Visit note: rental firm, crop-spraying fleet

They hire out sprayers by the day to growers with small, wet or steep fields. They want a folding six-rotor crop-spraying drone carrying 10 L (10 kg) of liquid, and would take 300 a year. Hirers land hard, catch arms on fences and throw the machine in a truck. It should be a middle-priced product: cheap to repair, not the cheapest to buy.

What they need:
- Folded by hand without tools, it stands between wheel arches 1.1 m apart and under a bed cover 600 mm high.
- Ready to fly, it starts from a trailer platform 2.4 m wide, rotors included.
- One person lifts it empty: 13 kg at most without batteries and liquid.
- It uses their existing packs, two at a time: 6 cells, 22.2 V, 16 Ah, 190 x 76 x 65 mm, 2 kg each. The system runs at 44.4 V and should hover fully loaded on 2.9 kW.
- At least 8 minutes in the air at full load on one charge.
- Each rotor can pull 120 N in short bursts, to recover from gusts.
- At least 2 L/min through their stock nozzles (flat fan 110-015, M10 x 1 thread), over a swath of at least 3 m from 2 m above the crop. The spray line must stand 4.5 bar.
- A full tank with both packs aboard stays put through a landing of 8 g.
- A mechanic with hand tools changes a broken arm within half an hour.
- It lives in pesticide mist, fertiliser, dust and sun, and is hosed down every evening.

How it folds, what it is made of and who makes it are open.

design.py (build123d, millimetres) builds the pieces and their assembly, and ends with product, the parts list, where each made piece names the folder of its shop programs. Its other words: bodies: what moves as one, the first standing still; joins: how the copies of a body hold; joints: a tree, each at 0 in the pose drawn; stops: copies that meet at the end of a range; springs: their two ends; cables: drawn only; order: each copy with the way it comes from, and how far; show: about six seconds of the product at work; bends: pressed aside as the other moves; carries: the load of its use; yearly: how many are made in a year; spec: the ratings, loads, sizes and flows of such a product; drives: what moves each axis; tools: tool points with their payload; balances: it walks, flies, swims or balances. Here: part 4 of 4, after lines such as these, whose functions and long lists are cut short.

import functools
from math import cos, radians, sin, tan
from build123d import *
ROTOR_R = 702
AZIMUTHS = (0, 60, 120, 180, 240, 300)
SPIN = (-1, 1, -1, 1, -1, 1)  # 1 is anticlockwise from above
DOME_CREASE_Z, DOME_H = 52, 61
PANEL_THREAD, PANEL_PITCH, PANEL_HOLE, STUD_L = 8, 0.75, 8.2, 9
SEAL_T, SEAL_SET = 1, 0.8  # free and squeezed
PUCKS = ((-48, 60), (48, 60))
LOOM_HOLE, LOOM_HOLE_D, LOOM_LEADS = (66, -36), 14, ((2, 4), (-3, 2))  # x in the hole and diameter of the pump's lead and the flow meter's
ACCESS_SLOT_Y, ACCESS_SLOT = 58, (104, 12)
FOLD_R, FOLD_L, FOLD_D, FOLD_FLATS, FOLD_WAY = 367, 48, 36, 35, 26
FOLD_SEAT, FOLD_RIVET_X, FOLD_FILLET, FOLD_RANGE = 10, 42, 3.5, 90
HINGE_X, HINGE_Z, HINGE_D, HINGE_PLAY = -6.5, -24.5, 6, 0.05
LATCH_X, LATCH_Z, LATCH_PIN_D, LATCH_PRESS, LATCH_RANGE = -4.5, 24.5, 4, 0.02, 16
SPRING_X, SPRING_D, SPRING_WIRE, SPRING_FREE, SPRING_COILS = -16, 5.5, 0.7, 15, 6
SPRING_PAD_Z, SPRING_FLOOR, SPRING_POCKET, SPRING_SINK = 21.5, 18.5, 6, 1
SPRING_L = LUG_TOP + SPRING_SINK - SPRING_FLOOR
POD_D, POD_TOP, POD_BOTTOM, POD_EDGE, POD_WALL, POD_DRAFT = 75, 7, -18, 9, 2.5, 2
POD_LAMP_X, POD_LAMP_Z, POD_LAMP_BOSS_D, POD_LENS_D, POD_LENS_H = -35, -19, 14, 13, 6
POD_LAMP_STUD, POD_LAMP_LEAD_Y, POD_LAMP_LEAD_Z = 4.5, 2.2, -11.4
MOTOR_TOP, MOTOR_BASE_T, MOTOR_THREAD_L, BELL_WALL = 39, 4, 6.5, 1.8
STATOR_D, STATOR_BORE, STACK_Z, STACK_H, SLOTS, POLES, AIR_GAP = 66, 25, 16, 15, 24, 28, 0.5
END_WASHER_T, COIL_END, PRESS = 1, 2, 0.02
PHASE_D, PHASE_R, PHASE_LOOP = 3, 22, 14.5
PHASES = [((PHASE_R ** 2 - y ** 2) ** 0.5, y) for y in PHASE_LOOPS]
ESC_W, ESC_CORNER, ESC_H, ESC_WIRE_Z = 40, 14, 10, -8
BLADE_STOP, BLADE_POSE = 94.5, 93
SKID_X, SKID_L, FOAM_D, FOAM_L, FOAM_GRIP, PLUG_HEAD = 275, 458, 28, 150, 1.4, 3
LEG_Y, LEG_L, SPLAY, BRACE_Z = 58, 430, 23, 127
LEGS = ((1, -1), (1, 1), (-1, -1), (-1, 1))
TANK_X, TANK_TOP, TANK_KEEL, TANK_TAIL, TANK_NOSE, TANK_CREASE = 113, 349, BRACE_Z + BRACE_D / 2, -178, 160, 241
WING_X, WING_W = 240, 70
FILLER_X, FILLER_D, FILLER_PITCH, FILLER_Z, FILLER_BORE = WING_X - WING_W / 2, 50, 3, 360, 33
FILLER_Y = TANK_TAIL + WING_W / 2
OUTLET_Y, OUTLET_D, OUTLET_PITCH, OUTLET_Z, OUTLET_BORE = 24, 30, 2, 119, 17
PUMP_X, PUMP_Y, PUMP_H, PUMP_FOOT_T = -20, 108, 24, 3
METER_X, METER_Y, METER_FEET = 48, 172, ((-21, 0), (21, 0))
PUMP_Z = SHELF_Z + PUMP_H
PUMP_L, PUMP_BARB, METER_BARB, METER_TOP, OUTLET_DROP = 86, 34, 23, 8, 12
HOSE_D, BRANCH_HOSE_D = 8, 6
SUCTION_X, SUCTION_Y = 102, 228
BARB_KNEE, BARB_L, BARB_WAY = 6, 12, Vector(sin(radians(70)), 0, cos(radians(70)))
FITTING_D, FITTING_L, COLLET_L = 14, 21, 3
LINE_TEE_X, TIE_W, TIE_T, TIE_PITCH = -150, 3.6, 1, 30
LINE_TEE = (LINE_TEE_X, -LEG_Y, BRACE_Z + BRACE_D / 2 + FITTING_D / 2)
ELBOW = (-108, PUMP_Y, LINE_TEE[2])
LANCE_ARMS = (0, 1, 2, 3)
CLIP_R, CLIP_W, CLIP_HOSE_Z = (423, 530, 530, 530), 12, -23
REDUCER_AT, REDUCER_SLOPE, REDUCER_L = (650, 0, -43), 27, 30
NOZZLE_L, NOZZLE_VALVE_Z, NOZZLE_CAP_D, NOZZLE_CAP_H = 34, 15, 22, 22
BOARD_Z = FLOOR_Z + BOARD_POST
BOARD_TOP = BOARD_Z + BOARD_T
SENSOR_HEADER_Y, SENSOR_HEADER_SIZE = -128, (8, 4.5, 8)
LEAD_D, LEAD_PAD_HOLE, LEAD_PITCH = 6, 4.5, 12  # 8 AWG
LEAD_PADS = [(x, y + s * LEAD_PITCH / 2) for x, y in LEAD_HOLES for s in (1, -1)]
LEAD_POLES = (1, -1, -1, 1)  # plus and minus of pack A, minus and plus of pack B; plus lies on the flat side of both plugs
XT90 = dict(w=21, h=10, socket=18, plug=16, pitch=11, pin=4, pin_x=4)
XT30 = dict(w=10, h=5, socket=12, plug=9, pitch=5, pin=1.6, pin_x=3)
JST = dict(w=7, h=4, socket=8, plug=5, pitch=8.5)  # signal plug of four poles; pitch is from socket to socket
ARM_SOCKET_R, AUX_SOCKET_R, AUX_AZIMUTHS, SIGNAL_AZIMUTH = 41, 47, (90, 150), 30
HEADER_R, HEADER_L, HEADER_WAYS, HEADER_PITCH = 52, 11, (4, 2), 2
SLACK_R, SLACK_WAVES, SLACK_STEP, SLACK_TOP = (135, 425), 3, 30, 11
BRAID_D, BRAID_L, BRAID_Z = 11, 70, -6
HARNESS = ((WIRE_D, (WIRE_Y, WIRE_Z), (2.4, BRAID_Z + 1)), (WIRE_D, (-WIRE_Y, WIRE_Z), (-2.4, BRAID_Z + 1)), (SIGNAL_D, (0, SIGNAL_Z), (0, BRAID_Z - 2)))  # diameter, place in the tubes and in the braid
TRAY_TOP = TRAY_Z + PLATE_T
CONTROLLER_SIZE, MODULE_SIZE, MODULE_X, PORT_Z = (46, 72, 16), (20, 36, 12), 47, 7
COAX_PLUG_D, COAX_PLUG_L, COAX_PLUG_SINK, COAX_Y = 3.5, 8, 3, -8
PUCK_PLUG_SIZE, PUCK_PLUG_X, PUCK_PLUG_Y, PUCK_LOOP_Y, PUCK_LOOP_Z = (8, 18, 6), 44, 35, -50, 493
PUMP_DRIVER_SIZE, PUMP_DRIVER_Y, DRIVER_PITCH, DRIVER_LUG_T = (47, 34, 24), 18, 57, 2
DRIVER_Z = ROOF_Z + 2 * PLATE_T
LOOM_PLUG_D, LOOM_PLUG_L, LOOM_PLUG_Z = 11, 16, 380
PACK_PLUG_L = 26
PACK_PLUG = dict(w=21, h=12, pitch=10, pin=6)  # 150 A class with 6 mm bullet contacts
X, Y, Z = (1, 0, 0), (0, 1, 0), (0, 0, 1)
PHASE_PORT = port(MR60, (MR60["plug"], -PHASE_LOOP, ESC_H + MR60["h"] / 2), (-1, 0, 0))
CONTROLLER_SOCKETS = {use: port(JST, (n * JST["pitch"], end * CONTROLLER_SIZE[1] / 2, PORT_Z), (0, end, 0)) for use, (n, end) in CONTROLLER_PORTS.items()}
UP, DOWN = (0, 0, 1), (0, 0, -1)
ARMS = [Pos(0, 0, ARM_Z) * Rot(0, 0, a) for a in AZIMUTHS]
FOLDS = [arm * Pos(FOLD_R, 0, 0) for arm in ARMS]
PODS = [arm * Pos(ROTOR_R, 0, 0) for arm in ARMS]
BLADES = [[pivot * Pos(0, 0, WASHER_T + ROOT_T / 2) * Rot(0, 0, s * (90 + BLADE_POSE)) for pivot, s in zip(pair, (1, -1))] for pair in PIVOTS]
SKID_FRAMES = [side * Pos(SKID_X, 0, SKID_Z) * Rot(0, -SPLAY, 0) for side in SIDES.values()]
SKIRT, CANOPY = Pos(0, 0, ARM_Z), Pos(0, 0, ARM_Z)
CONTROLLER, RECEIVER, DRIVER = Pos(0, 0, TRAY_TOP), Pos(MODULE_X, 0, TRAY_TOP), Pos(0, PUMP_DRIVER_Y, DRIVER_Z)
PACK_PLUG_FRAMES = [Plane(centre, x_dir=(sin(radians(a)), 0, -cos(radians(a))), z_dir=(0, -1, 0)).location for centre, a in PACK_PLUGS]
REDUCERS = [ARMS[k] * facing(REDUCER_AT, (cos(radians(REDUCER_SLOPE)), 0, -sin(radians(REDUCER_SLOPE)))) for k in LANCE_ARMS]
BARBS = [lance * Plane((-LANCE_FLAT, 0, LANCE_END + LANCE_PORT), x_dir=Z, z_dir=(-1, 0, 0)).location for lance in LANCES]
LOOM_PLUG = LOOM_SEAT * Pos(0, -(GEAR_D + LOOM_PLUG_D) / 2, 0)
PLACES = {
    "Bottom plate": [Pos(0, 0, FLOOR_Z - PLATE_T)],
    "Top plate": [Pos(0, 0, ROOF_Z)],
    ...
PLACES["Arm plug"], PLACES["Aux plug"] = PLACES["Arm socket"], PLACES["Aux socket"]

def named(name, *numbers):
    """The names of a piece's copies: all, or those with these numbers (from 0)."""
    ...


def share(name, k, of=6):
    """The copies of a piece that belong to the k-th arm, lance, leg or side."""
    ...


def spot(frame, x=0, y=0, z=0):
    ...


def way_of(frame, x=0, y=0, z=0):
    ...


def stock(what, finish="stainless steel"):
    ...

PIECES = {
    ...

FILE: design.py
    **{name: stock("ISO7380 M3x10") for name in ("Bottom screw", "Top screw", "Access screw", "Canopy screw", "Pump screw", "Pod screw")},
    **{name: stock("ISO7380 M4x10") for name in ("Shaft screw", "Tank screw")},
    **{name: stock("ISO10511 M3") for name in ("Gear nut", "Socket nut", "Shelf nut", "Pump nut", "Board nut")},
}

ON_OUTER_ARM = ("Outer tube", "Outer fold", "Outer fold rivet", "Outer fold liner", "Fold pin", "Pin clip", "Pod", "Pod screw", "Pod lamp", "Nut bar", "Speed controller", "Phase plug",
                "Motor base", "Motor stator", "Bearing outer ring", "Motor screw")
ON_LANCE = ("Lance root", "Lance collar", "Lance screw", "Lance tube", "Lance barb", "Nozzle body", "Nozzle cap", "Hose clip", "Reducer")
ON_ROTOR = ("Motor rotor", "Bearing inner ring", "Shaft washer", "Shaft screw", "Hub", "Hub plate", "Hub screw", "Pivot screw", "Pivot bush", "Blade washer", "Spring washer")
BODIES, JOINTS, STOPS, SPRINGS, DRIVES = {"frame": named("Bottom plate"), "pump rotor": named("Pump rotor")}, [], [], [], []
BLADE_RANGE = (BLADE_POSE - BLADE_STOP, BLADE_POSE + BLADE_STOP)
for k, fold in enumerate(FOLDS):
    n = k + 1
    inner, outer, latch = f"Inner fold-{n}", f"Outer fold-{n}", f"Latch-{n}"
    BODIES[f"arm {n}"] = [c for name in ON_OUTER_ARM for c in share(name, k)] + [c for name in ON_LANCE if k in LANCE_ARMS for c in share(name, k, 4)]
    BODIES[f"latch {n}"] = [latch]
    BODIES[f"rotor {n}"] = [c for name in ON_ROTOR for c in share(name, k)]
    JOINTS += [
        {"name": f"latch {n}", "type": "hinge", "on": "frame", "moves": f"latch {n}", "at": spot(fold, LATCH_X, 0, LATCH_Z), "axis": way_of(fold, y=-1), "range": [0, LATCH_RANGE]},
        {"name": f"fold {n}", "type": "hinge", "on": "frame", "moves": f"arm {n}", "at": spot(fold, HINGE_X, 0, HINGE_Z), "axis": way_of(fold, y=1), "range": [0, FOLD_RANGE],
         "after": {f"latch {n}": LATCH_RANGE}, "holds_by": [latch, outer]},
        {"name": f"rotor {n}", "type": "hinge", "on": f"arm {n}", "moves": f"rotor {n}", "at": spot(PODS[k], z=MOTOR_TOP), "axis": [0, 0, SPIN[k]]}]
    STOPS += [{"joint": f"latch {n}", "at": a, "between": [latch, inner]} for a in (0, LATCH_RANGE)] + [{"joint": f"fold {n}", "at": a, "between": [outer, inner]} for a in (0, FOLD_RANGE)]
    SPRINGS.append({"copy": f"Latch spring-{n}", "from": ["frame", spot(fold, SPRING_X, 0, SPRING_FLOOR)], "to": [f"latch {n}", spot(fold, SPRING_X, 0, SPRING_FLOOR + SPRING_L)]})
    # 0.053 N m/A: 30 A rated, 80 A peak, direct drive. Hover at 25 kg: 41 N at 3,300 rpm and 1.1 N m. Full thrust: 120 N at 5,700 rpm and 3.3 N m.
    DRIVES.append({"joint": f"rotor {n}", "by": [f"Motor stator-{n}", f"Motor rotor-{n}"], "rated": 1.5, "peak": 4, "speed": 34200, "brake": False})
    for j, letter in enumerate("ab"):
        name, copy = f"blade {n}{letter}", share("CCW blade" if SPIN[k] > 0 else "CW blade", k // 2, 3)[j]
        BODIES[name] = [copy, share("Root bush", k)[j]]
        JOINTS.append({"name": name, "type": "hinge", "on": f"rotor {n}", "moves": name, "at": spot(BLADES[k][j]), "axis": [0, 0, 2 * j - 1], "range": list(BLADE_RANGE),
                       "holds_by": [share("Spring washer", k)[j], share("Root bush", k)[j]]})
        STOPS += [{"joint": name, "at": a, "between": [copy, f"Hub-{n}"]} for a in BLADE_RANGE]
BLADE_BODIES = {name: pair for name, pair in BODIES.items() if name.startswith("blade")}
JOINTS.append({"name": "pump", "type": "hinge", "on": "frame", "moves": "pump rotor", "at": [PUMP_X, PUMP_Y + PUMP_L / 2, PUMP_Z], "axis": [0, 1, 0]})
DRIVES.append({"joint": "pump", "by": ["Pump-1", "Pump rotor-1"], "rated": 0.06, "peak": 0.2, "speed": 18000, "brake": False})


def joined(small, large, how):
    """Each copy of the first piece joined to its own copy of the second."""
    count = len(PLACES[large])
    return [[copy, host, how] for k, host in enumerate(named(large)) for copy in share(small, k, count)]


JOINS = [
    *joined("Arm grommet", "Inner tube", "press"), *joined("Latch pin", "Inner fold", "press"), *joined("Pin clip", "Fold pin", "snap"),
    *joined("Bearing outer ring", "Motor base", "press"), *joined("Bearing inner ring", "Motor rotor", "press"), *joined("Motor stator", "Motor base", "press"),
    *joined("Speed controller", "Pod", "glue"), *joined("Nut bar", "Outer tube", "glue"), *joined("Lance tube", "Lance root", "press"),
    *[[bush, copy, "overmould"] for copy, bush in BLADE_BODIES.values()],
    # The tubes are bonded into the folds with epoxy over their whole seats; the rivets clock them while it cures and back it up.
    *[join for half in ("Inner", "Outer") for small, how in (("tube", "glue"), ("fold rivet", "crimp"), ("fold liner", "press")) for join in joined(f"{half} {small}", f"{half} fold", how)],
    *joined("Heel buffer", "Inner fold", "press"), *joined("Harness seal", "Inner tube", "press"), *joined("Leg collar", "Leg socket", "press"),
    *[[f"Hose clip-{j + 1}", f"Outer tube-{k + 1}", "tie"] for j, k in enumerate(LANCE_ARMS)],
    *joined("Skid sleeve", "Skid", "press"), *joined("Skid plug", "Skid", "press"), *joined("Tank insert", "Tank", "press"), *joined("Filler neck", "Tank", "weld"), *joined("Outlet neck", "Tank", "weld"),
    *[[tie, held, "tie"] for tie in named("Cable tie") for held in ("Near brace-1", "Hose tee-1")], *[["Loom tie-1", held, "tie"] for held in ("Near leg-1", "Loom plug-1")],
    *joined("Breather", "Filler cap", "press"), *joined("Seam seal", "Skirt", "glue"),
    *joined("Arm socket", "Power board", "solder"), *joined("Aux socket", "Power board", "solder"), *joined("Signal header", "Power board", "solder"),
    *joined("Current sensor", "Power board", "solder"), *joined("Sensor header", "Power board", "solder"),
    # The plugs' sprung contacts grip, and they pull out by hand
    *joined("Arm plug", "Arm socket", "press"), *joined("Aux plug", "Aux socket", "press"), *joined("Phase plug", "Speed controller", "press"), *joined("Signal plug", "Flight controller", "press"),
    *joined("Puck signal plug", "Flight controller", "press"), *joined("Throttle plug", "Flight controller", "press"),
    *joined("Antenna plug", "Receiver", "press"), *joined("Driver plug", "Pump driver", "press"), *joined("Driver signal plug", "Pump driver", "press"),
    *joined("Lead grommet", "Bottom plate", "press"), *joined("Loom grommet", "Bottom plate", "press"),
    # These stand on double-sided foam tape, which isn't drawn
    *joined("Puck plug", "Access plate", "glue"), *joined("Pump driver", "Access plate", "glue"), *joined("Flight controller", "Tray", "glue"), *joined("Power module", "Tray", "glue"), *joined("Receiver", "Tray", "glue")]


# ---- Order of assembly
def put(names, way=None, travel=60):
    return {"put": list(names), "from": list(way), "travel": travel} if way else {"put": list(names)}


def thread_in(names, *moves):
    """A step with several straight moves, from the piece's place outward."""
    return {"put": names, "path": [list(move) for move in moves]}


def place_of(copy):
    piece, _, number = copy.rpartition("-")
    return PLACES[piece][int(number) - 1]


def drive_in(names, travel=45):
    """Steps that bring fasteners in along their own axes, those that point the same way together."""
    ways = {}
    for name in names:
        ways.setdefault(tuple(way_of(place_of(name), z=1)), []).append(name)
    return [put(group, way, travel) for way, group in ways.items()]


def plug_in(names, travel=8):
    """Steps that push plugs into their sockets, one after the other."""
    return [put([name], way_of(place_of(name), x=1), travel) for name in names]


def group(name, *steps):
    return {"group": name, "steps": list(steps)}


def arm_steps(k):
    n, out, back, side = k + 1, way_of(ARMS[k], x=1), way_of(ARMS[k], x=-1), way_of(ARMS[k], y=1)

    def own(*names):
        return [c for name in names for c in share(name, k)]

    def lance(*names):
        return [c for name in names for c in share(name, k, 4)]

    rings = list(zip(own("Bearing outer ring"), own("Bearing inner ring")))
    # The motor is bought whole, with its bearings and end screw; these steps are its maker's
    # The shaft is pressed through the upper bearing while a tube anvil, through the empty lower seat, backs its inner ring.
    # The lower bearing follows under a punch that bears on both rings, with the base bolted down by its feet and the bell's hub backed, so that no balls carry the press.
    steps = [group(f"motor {n}", put(own("Motor base")), put(rings[1], UP, 10), put(own("Motor stator"), UP, 30), put(own("Motor rotor"), UP, 40), put(rings[0], DOWN, 10),
                   put(own("Shaft washer"), DOWN, 10), *drive_in(own("Shaft screw")))]
    steps.append(group(f"pod {n}", put(own("Pod")), *drive_in(own("Pod lamp"), 10), put(own("Speed controller"), UP)))
    outer = [put(own("Outer fold")), put(own("Outer fold liner"), out), put(own("Outer tube"), out), *drive_in(own("Outer fold rivet"), 15), put(own("Nut bar"), out)]
    if k in LANCE_ARMS:
        steps.append(group(f"lance {n}", put(lance("Lance tube")), *drive_in(lance("Lance barb")), put(lance("Nozzle body", "Nozzle cap"), DOWN, 20)))
    outer += [put([f"@pod {n}"], out), *drive_in(own("Pod screw")), *plug_in(own("Phase plug")), put([f"@motor {n}"], UP, 35), *drive_in(own("Motor screw"))]
    if k in LANCE_ARMS:
        outer += [put(lance("Lance root"), DOWN), *drive_in(lance("Lance collar")), *drive_in(lance("Lance screw")), put([f"@lance {n}"], DOWN)]
    return [*steps, group(f"outer arm {n}", *outer), group(
        f"arm {n}", put(own("Inner fold")), put(own("Heel buffer"), out, 10), put(own("Inner fold liner"), back), put(own("Inner tube"), back), *drive_in(own("Inner fold rivet"), 15),
        put(own("Arm grommet"), back, 70), put([f"@outer arm {n}"], out), put(own("Fold pin"), side, 40), put(own("Pin clip"), DOWN, 15),
        put(own("Latch spring"), UP, 20), put(own("Latch"), UP, 20), put(own("Latch pin"), side, 30), put(own("Harness seal"), back, 20))]


def clamp_step(leg, outward):
    """Lays on the half of a leg's brace clamp that faces away from the middle (1) or toward it (-1)."""
    sx, sy = LEGS[leg]
    return put(named("Left brace clamp" if sx * sy * outward > 0 else "Right brace clamp", leg), (0, sy * outward, 0), 20)


def bolt_up(*kinds, legs=range(4)):
    """Steps that fit those of each leg's five cross bolts, with washers and nuts."""
    bolts = [5 * leg + i for leg in legs for i in kinds]
    return [step for name, travel in (("Head washer", 10), ("Gear bolt", 45), ("Nut washer", 10), ("Gear nut", 15)) for step in drive_in(named(name, *bolts), travel)]


def gear_side(j):
    legs, up = (2 * j, 2 * j + 1), way_of(SKID_FRAMES[j], z=1)
    ends = [way_of(SKID_FRAMES[j], y=s) for s in (1, -1)]
    return group(
        f"gear side {j + 1}", put(named("Skid", j)), *[put(named("Skid tee", leg), (0, LEGS[leg][1], 0), SKID_L / 2) for leg in legs],
        *bolt_up(4, legs=legs), put(named("Near leg", j) + named("Far leg", j), up, 40),
        *[clamp_step(leg, -1) for leg in legs], put(named("Leg socket", *legs), up, 40), *bolt_up(0, 3, legs=legs), put(named("Leg collar", *legs), up, 20),
        *[put(named(name, 2 * j + i), end, FOAM_L + 10) for name in ("Skid sleeve", "Skid plug") for i, end in enumerate(ends)])


# Each controller's lead is drawn through pod, tubes and folds with its plug on, as they go together. The pack leads are soldered to the board through their grommets.
# The motor is plugged in while it is held above its pod, and the pucks while the canopy is held above the body.
ORDER = [
    group("board", put(named("Power board")), put(named("Arm socket") + named("Aux socket") + named("Signal header") + named("Current sensor") + named("Sensor header"), UP, 15)),
    group("skirt", put(named("Skirt")), *drive_in(named("Panel seal", 2, 3), 10), *drive_in(named("Status lamp") + named("Whip antenna"), 20), *drive_in(named("Panel nut", 2, 3), 12), put(named("Seam seal"), UP, 10)),
    group("canopy", put(named("Canopy")), put(named("Panel seal", 0, 1), UP, 10), put(named("Antenna puck"), UP, 20), *drive_in(named("Panel nut", 0, 1), 12)),
    group("tank", put(named("Tank")), *drive_in(named("Tank insert"), 15), *drive_in(named("Filler neck") + named("Outlet neck"), 20), put(named("Pack pad"), UP),
          put(named("Strainer"), UP), put(named("Filler gasket"), UP), put(named("Filler cap"), UP), put(named("Breather"), UP, 15)),
    group("pump shelf", put(named("Far brace")), *drive_in(named("Brace sleeve")), put(named("Saddle washer"), Y), put(named("Pump shelf"), Y),
          *drive_in(named("Shelf bolt")), *drive_in(named("Shelf nut")),
          put(named("Pump") + named("Pump rotor"), UP), put(named("Flow meter"), UP), *drive_in(named("Pump screw")), *drive_in(named("Pump nut"))),
    gear_side(0), gear_side(1),
    group("gear", put(["@gear side 2"]), put(named("Near brace"), X), put(["@pump shelf"], X), put(["@gear side 1"], X, 120), *[clamp_step(leg, 1) for leg in range(4)], *bolt_up(1, 2)),
    *[step for k in range(6) for step in arm_steps(k)],
    *[group(name, put([bush]), put([copy], UP, 15)) for name, (copy, bush) in BLADE_BODIES.items()],
    put(named("Bottom plate")), put(named("Root clamp"), UP), put(named("Limit post") + named("Board spacer"), UP), *drive_in(named("Bottom screw")),
    put(["@board"], UP), put(named("Tray post"), UP), *drive_in(named("Board screw")), *drive_in(named("Board nut")),
    put(["@skirt"], DOWN), *drive_in(named("Skirt screw")), put(named("Lead grommet") + named("Loom grommet"), DOWN, 20),
    put(["@gear"], DOWN), put(named("Outer post"), UP),
    *[thread_in(share("Socket screw", j, 4), (0, 0, -90), (0, sy * WING_X, 0)) for j, (_, sy) in enumerate(LEGS)], *drive_in(named("Socket nut")),
    thread_in(["@tank"], (0, 0, TANK_KEEL - OUTLET_Z + 1), (0, -2 * WING_X, 0)),
    *[thread_in([copy], (0, -sy * LEG_Y, 0), (sx * WING_X, 0, 0)) for copy, (sx, sy) in zip(named("Tank bracket"), LEGS)], *drive_in(named("Tank screw")),
    thread_in(named("Pack strap"), (0, LEG_Y, 0), (0, 0, 60), (2 * WING_X, 0, 0)), *drive_in(named("Leg sleeve")), *drive_in(named("Bracket bolt")), *drive_in(named("Bracket nut"), 10),
    put(named("Outlet gasket"), DOWN), put(named("Outlet cap"), DOWN), put(named("Outlet fitting"), DOWN, 15),
    *plug_in(named("Arm plug") + named("Aux plug"), 10),
    *[put([f"@arm {k + 1}"], UP) for k in range(6)], put(named("Clamp cap"), UP), *drive_in(named("Clamp screw") + named("Retaining screw")),
    put(named("Tray"), UP), *drive_in(named("Tray screw")), put(named("Flight controller") + named("Power module") + named("Receiver"), UP),
    *plug_in(named("Signal plug") + named("Puck signal plug") + named("Throttle plug")), *drive_in(named("Antenna plug"), 8),
    put(named("Top plate"), UP), *drive_in(named("Top screw")), put(named("Access plate"), UP), *drive_in(named("Access screw")), put(named("Pump driver") + named("Puck plug"), UP),
    *plug_in(named("Driver plug") + named("Driver signal plug")),
    put(["@canopy"], UP, 80), *drive_in(named("Canopy screw")),
    put(named("Pack plug"), (0, -1, 0), 80), put(named("Hose tee", 0), (0, -1, 0)), put(named("Hose tee", 1), X), put(named("Hose tee", 2), (-1, 0, 0)), put(named("Hose elbow"), Y),
    put(named("Loom plug"), (0, -1, 0), 20), {"put": named("Cable tie") + named("Loom tie") + named("Hose clip"), "in_place": "tied"}, put(named("Reducer"), DOWN),
    put(named("Hub"), UP), put(named("Pivot bush"), UP), put(named("Blade washer"), UP), put([f"@{name}" for name in BLADE_BODIES], UP),
    put(named("Spring washer"), UP), put(named("Hub plate"), UP),
    *drive_in(named("Hub screw") + named("Pivot screw"))]


# ---- Cables and hoses
def run(d, finish, corners, radius=None, arm=None, first_on_arm=0):
    """A cable along straight runs with round bends, of one radius or a list of them. The corners from first_on_arm on ride on that arm."""
    corners, radii = [Vector(c) for c in corners], radius if isinstance(radius, list) else [radius or 3.6 * d] * len(corners)
    ways = [(b - a).normalized() for a, b in zip(corners, corners[1:])]
    points = [(0, corners[0], ways[0])]
    for i, (before, after) in enumerate(zip(ways, ways[1:]), 1):
        room = min((corners[i] - corners[j]).length * (0.95 if j in (0, len(ways)) else 0.48) for j in (i - 1, i + 1))
        reach = min(radii[i - 1] * tan(radians(before.get_angle(after) / 2)), room)
        points += [(i, corners[i] - before * reach, before), (i, corners[i] + after * reach, after)] if reach > 0.5 else [(i, corners[i], before)]
    points.append((len(ways), corners[-1], ways[-1]))
    return {"d": d, "finish": finish,
            "through": [[f"arm {arm + 1}" if arm is not None and i >= first_on_arm else "frame", [round(v, 2) for v in p], [round(v, 4) for v in way]] for i, p, way in points]}


def slack(start, z):
    """The waves in which a wire lies in an arm tube; they straighten as the arm folds."""
    return [(start + i * SLACK_STEP, SLACK_TOP if i % 2 else z) for i in range(2 * SLACK_WAVES + 1)]


def at_controller(use, out, across=0):
    """The last run of a lead into its plug at the flight controller, from so far out."""
    return [spot(CONTROLLER * CONTROLLER_SOCKETS[use], SIGNAL_END + reach, across) for reach in (out, 0)]


RED, DARK, HOSE = "red rubber", "black rubber", "clear"
PORT = FITTING_L + COLLET_L
BAY_Z = TRAY_TOP + PORT_Z
MODULE_END, MODULE_OUT = MODULE_SIZE[1] / 2, MODULE_X + MODULE_SIZE[0] / 2
AUX_END, SIGNAL_END = (kind["socket"] + kind["plug"] for kind in (XT30, JST))
DRIVER_LEAD_Z, TO_SLOT = DRIVER_Z + PUMP_DRIVER_SIZE[2] / 2, ACCESS_SLOT_Y - CONTROLLER_SIZE[1] / 2 - JST["plug"]
LOOM_X, LOOM_Y = LOOM_HOLE

# Supply rails
#   44.4 V (50.4 V full), 66 A in hover: two 6-cell 16 Ah packs, not fitted, in series through the two pack plugs, 8 AWG leads and the power board.
#   The Hall sensor in the link between the packs measures the whole current. By it the flight controller counts the charge used, and lands the aircraft at 80% or at 42.5 V.
#   One motor takes 55 A at full thrust. All six may take that, 330 A, for 2 s; then the flight controller throttles them to 150 A, which plugs and board bear for good (20 K).
#   The controllers let the rotors coast and never brake into the packs; the surge diode on the board takes the leads' spikes from 57 V on.
#   This loop has no fuse, since one that blew would drop the aircraft: each motor controller limits its own current. Both XT30 sockets have a 3 A fuse.
#   12 V, 6 A: from the pump driver, which takes 44.4 V from the nose XT30 socket.
#   5 V, 3 A: from the fused power module, which takes 44.4 V from the other XT30 socket.
# Loads
#   Each motor: three phase leads, which lie in a loop and end in a keyed plug at the sensorless controller in its pod. That controller also feeds the pod's lamp.
#   It has two 12 AWG wires and a throttle lead from its XT90 socket, through the arm; a braided sleeve covers them across the fold.
#   Power module, status lamp, current sensor, flow meter, receiver, pucks, pump driver and the board's signal header: one lead each to a plug in the flight controller.
#   The pucks' leads part at plugs on the access plate, and their loops let the canopy rise 170 mm.
#   There are no brakes, encoders or stop button: the radio disarms the motors, and pulling either pack plug opens the series loop.
#   On the ground the flight controller also stops the motors when the radio has been silent for 1 s; in the air it lands first.
CABLES = []
for k, (arm, pod) in enumerate(zip(ARMS, PODS)):
    start, end, braid = ARM_SOCKET_R + XT90["socket"] + XT90["plug"], ROTOR_R - ESC_W / 2, [FOLD_R + s * BRAID_L / 2 for s in (-1, 1)]
    for (d, (y, z), bundled), finish in zip(HARNESS, (RED, DARK, "white rubber")):
        inner, outer = ([(r, y, height) for r, height in slack(first, z)] for first in SLACK_R)
        inner, outer = [(start, y, z), *inner, (braid[0] - 2, *bundled)], [(braid[1] + 2, *bundled), *outer, (end, y, min(z, ESC_WIRE_Z))]
        CABLES.append(run(d, finish, [spot(arm, *p) for p in inner + outer], arm=k, first_on_arm=len(inner)))
    CABLES.append(run(BRAID_D, "black fabric", [spot(arm, r, 0, BRAID_Z) for r in braid], arm=k, first_on_arm=1))
    z = POD_BOTTOM + POD_WALL + PHASE_PORT.position.Z
    for x, r in PHASES:
        loop = [(0, -r, z), (-r, -r, z), (-r, r, z), (x, r, z), (x, r, STACK_Z - COIL_END)]
        CABLES.append(run(PHASE_D, DARK, [spot(pod, *p) for p in loop], [r, r, 3 * PHASE_D], arm=k))
    for finish, y in ((RED, POD_LAMP_LEAD_Y), (DARK, -POD_LAMP_LEAD_Y)):
        CABLES.append(run(1, finish, [spot(pod, x, y, z) for x, z in ((POD_LAMP_X, POD_LAMP_Z + POD_LAMP_STUD), (POD_LAMP_X, POD_LAMP_LEAD_Z), (-ESC_W / 2, POD_LAMP_LEAD_Z))], 3, arm=k))
for i, ((x, y), pole) in enumerate(zip(LEAD_PADS, LEAD_POLES)):
    plug = PACK_PLUG_FRAMES[i // 2]
    CABLES.append(run(LEAD_D, RED if pole > 0 else DARK, [(x, y, BOARD_Z), (x, y, 404 - LEAD_PITCH * (1 - i % 2)), *(spot(plug, -PACK_PLUG_L / 2 - out, pole * PACK_PLUG["pitch"] / 2) for out in (15, 0))], 30))
for finish, s in ((RED, 1), (DARK, -1)):
    nose, feed, y = *PLACES["Aux plug"], s * XT30["pitch"] / 2
    turn = spot(feed, AUX_END + 12, y)
    rise, inlet = spot(nose, AUX_END + 10, y), spot(PLACES["Driver plug"][0], AUX_END, y)
    CABLES += [run(2, finish, [spot(nose, AUX_END, y), rise, (*rise[:2], 456), (inlet[0], ACCESS_SLOT_Y, 464), (inlet[0], ACCESS_SLOT_Y, DRIVER_LEAD_Z), inlet]),
               run(2, finish, [spot(feed, AUX_END, y), turn, (*turn[:2], BAY_Z), (turn[0], 8 - y, BAY_Z), (-MODULE_OUT, 8 - y, BAY_Z)])]
HEADER_TURN = spot(PLACES["Signal header"][0], HEADER_L + 13, 0, 2.5)
WHIP, LAMP, COAX = (PLACES[name][0] for name in ("Whip antenna", "Status lamp", "Antenna plug"))
LAMP_TURN = spot(LAMP, z=-STUD_L - 6)
CABLES += [
    run(3, DARK, [spot(PLACES["Signal header"][0], HEADER_L, 0, 2.5), HEADER_TURN, (*HEADER_TURN[:2], BAY_Z + 4), (48, 55, BAY_Z), *at_controller("throttle", 14)]),
    *[run(3, DARK, [(x, -MODULE_END, BAY_Z), (x, at_controller(use, 12)[0][1], BAY_Z), *at_controller(use, 12)]) for x, use in ((-MODULE_X, "power"), (MODULE_X, "radio"))],
    run(2, DARK, [spot(COAX, z=COAX_PLUG_L - COAX_PLUG_SINK), (74, COAX_Y, BAY_Z), (78, -45, BAY_Z), spot(WHIP, z=-35), spot(WHIP, z=-STUD_L)]),
    *[run(1.5, finish, [spot(LAMP, x, z=-STUD_L), (x, *LAMP_TURN[1:]), (x, LAMP_TURN[1], BAY_Z + 5), (x - JST["pitch"], -100, BAY_Z + 5), *at_controller("lamp", 20, x)]) for finish, x in ((RED, 1), (DARK, -1))],
    run(2, "white rubber", [(0, SENSOR_HEADER_Y, BOARD_TOP + SENSOR_HEADER_SIZE[2]), *at_controller("current", -SENSOR_HEADER_Y - CONTROLLER_SIZE[1] / 2 - JST["plug"])]),
    run(2, "white rubber", [spot(PLACES["Driver signal plug"][0], SIGNAL_END), (-JST["pitch"], ACCESS_SLOT_Y, DRIVER_LEAD_Z), *at_controller("pump", TO_SLOT)])]
for (x, y), plug, use in zip(PUCKS, PLACES["Puck plug"], ("left puck", "right puck")):
    _, length, height = PUCK_PLUG_SIZE
    near, far = (spot(plug, 0, s * length / 2, height / 2) for s in (-1, 1))
    CABLES += [run(2, DARK, [spot(CANOPY, x, y, DOME_H + SEAL_SET - STUD_L), (x, y, PUCK_LOOP_Z), (near[0], PUCK_LOOP_Y, PUCK_LOOP_Z), (near[0], PUCK_LOOP_Y, near[2]), near]),
               run(2, DARK, [far, (far[0], ACCESS_SLOT_Y, far[2]), (far[0], ACCESS_SLOT_Y, BAY_Z), *at_controller(use, TO_SLOT)])]
PUMP_LEAD_X, METER_LEAD_X = (LOOM_X + x for x, _ in LOOM_LEADS)
METER_START = at_controller("meter", 20)[::-1]
LOOM_STARTS = ([spot(PLACES["Driver plug"][1], AUX_END), (PUMP_LEAD_X, PUMP_DRIVER_Y, DRIVER_LEAD_Z), (PUMP_LEAD_X, LOOM_Y, DRIVER_LEAD_Z)],
               [*METER_START, (METER_LEAD_X, *METER_START[1][1:]), (METER_LEAD_X, LOOM_Y, BAY_Z)])
LOOM_ENDS = ([(105, 165, 185), (40, 228, 165), (PUMP_X, 230, PUMP_Z + 12), (PUMP_X, PUMP_Y + PUMP_L, PUMP_Z + 12)],
             [(100, 150, 178), (METER_X, METER_Y, PUMP_Z + 24), (METER_X, METER_Y, PUMP_Z + METER_TOP)])
for (x, d), finish, start, end, z in zip(LOOM_LEADS, (RED, DARK), LOOM_STARTS, LOOM_ENDS, (0, -6)):
    half, pole = LOOM_PLUG_L / 2, 0.8 * x
    CABLES += [run(d, finish, [*start, (LOOM_X + x, LOOM_Y, 404 + z), (80, LOOM_PLUG.position.Y, 404 + z), spot(LOOM_PLUG, pole, 0, half + 14 + z), spot(LOOM_PLUG, pole, 0, half)]),
               run(d, finish, [spot(LOOM_PLUG, pole, 0, -half), spot(LOOM_PLUG, pole, 0, -40), (142 + x, -94, 300), (142 + x, -94, 266 + z), (124, -30, 256 + z), (124, 96, 240 + z), *end])]

# Liquid: outlet cap, flow meter, pump, elbow, tee on the near brace, a tee under each side of the body, four reducers, four lances.
TEE, RIGHT_TEE, LEFT_TEE = PLACES["Hose tee"]
OUTLET = PLACES["Outlet fitting"][0]
OUTLET_MOUTH = spot(OUTLET, PORT, 0, -OUTLET_DROP)
TEE_Z = LINE_TEE[2]
CABLES += [
    run(HOSE_D, HOSE, [OUTLET_MOUTH, (SUCTION_X, *OUTLET_MOUTH[1:]), (SUCTION_X, SUCTION_Y, PUMP_Z), (METER_X, SUCTION_Y, PUMP_Z), (METER_X, METER_Y + METER_BARB, PUMP_Z)]),
    run(HOSE_D, HOSE, [(METER_X, METER_Y - METER_BARB, PUMP_Z), (METER_X, PUMP_Y, PUMP_Z), (PUMP_X + PUMP_BARB, PUMP_Y, PUMP_Z)]),
    run(HOSE_D, HOSE, [(PUMP_X - PUMP_BARB, PUMP_Y, PUMP_Z), (PUMP_X - PUMP_BARB - 6, PUMP_Y, PUMP_Z), (ELBOW[0] + PORT + 6, PUMP_Y, TEE_Z), (ELBOW[0] + PORT, PUMP_Y, TEE_Z)], 40),
    run(HOSE_D, HOSE, [(ELBOW[0], PUMP_Y - PORT, TEE_Z), (ELBOW[0], 50, TEE_Z), (LINE_TEE_X, 0, TEE_Z + 6), spot(TEE, y=PORT)], 50),
    run(HOSE_D, HOSE, [spot(TEE, -PORT), (-198, -LEG_Y, TEE_Z), (-226, -10, 190), (-160, 15, 330), spot(LEFT_TEE, y=PORT + 18), spot(LEFT_TEE, y=PORT)], 30),
    run(HOSE_D, HOSE, [spot(TEE, PORT), (-112, -LEG_Y, TEE_Z), (-90, -38, TEE_Z - 2), (-62, -38, 120), (160, -38, 120), (205, -10, 170), (160, 15, 330), spot(RIGHT_TEE, y=PORT + 18), spot(RIGHT_TEE, y=PORT)], 30)]
for j, k in enumerate(LANCE_ARMS):
    arm, tee, side = ARMS[k], (RIGHT_TEE, LEFT_TEE)[j // 2], (1, -1)[j // 2]
    aft = side * (1 if AZIMUTHS[k] % 180 else -1)
    lead = [spot(tee, aft * PORT), spot(tee, aft * (PORT + 30))]
    sag = [spot(arm, 260, 0, -32), spot(arm, FOLD_R - 35, 0, -46), spot(arm, FOLD_R + 12, 0, -45)]
    clip = [spot(arm, CLIP_R[j] + s * 14, 0, CLIP_HOSE_Z) for s in (-1, 1)]
    CABLES += [run(HOSE_D, HOSE, [*lead, *sag, *clip, spot(REDUCERS[j], z=-REDUCER_L / 2 - 25), spot(REDUCERS[j], z=-REDUCER_L / 2)], 45, arm=k, first_on_arm=4),
               run(BRANCH_HOSE_D, HOSE, [spot(REDUCERS[j], z=REDUCER_L / 2), spot(REDUCERS[j], z=REDUCER_L / 2 + 17), spot(BARBS[j], *(Vector(0, 0, BARB_KNEE) + BARB_WAY * BARB_L))], 35, arm=k)]


def all_of(kind, value):
    return {joint["name"]: value for joint in JOINTS if joint["name"].startswith(kind)}


product = {
    "name": "Six-rotor folding crop-spraying drone, 10 L",
    "yearly": 300,
    "pieces": PIECES,
    "bodies": BODIES,
    "joins": JOINS,
    "joints": JOINTS,
    "stops": STOPS,
    "springs": SPRINGS,
    "bends": [list(pair) for pair in zip(named("Heel buffer"), named("Outer fold"))],
    "drives": DRIVES,
    "tools": [{"on": "Tank-1", "at": [0, 0, TANK_CREASE], "payload_kg": 10}],
    "balances": True,
    "cables": CABLES,
    "order": ORDER,
    "carries": [{"on": ["Tank-1"], "newtons": 140}],
    "show": [
        {"move": all_of("blade", BLADE_POSE), "seconds": 1},
        {"move": {**all_of("rotor", 1440), "pump": 1440}, "seconds": 3, "steady": True},
        {"move": all_of("blade", 0), "seconds": 0.7},
        {"move": all_of("latch", LATCH_RANGE), "seconds": 0.3},
        {"move": all_of("fold", FOLD_RANGE), "seconds": 1.3}],
    "spec": {"grams": 12000, "size": [1479, 1291, 522], "volts": 44.4, "watts": 2900,
             "loads": [{"on": "Hub-1", "newtons": 120, "way": [0, 0, 1]}],
             "flows": [{"of": "water", "bar": 0, "in": [FILLER_X, FILLER_Y, FILLER_Z - 1], "out": spot(OUTLET, PORT - 1, 0, -OUTLET_DROP), "bore": 4},
                       {"of": "water", "bar": 4.5, "in": spot(BARBS[0], *(Vector(0, 0, BARB_KNEE) + BARB_WAY * (BARB_L - 1))), "out": spot(PLACES["Nozzle cap"][0], z=1 - NOZZLE_CAP_H), "bore": 1}]},
}
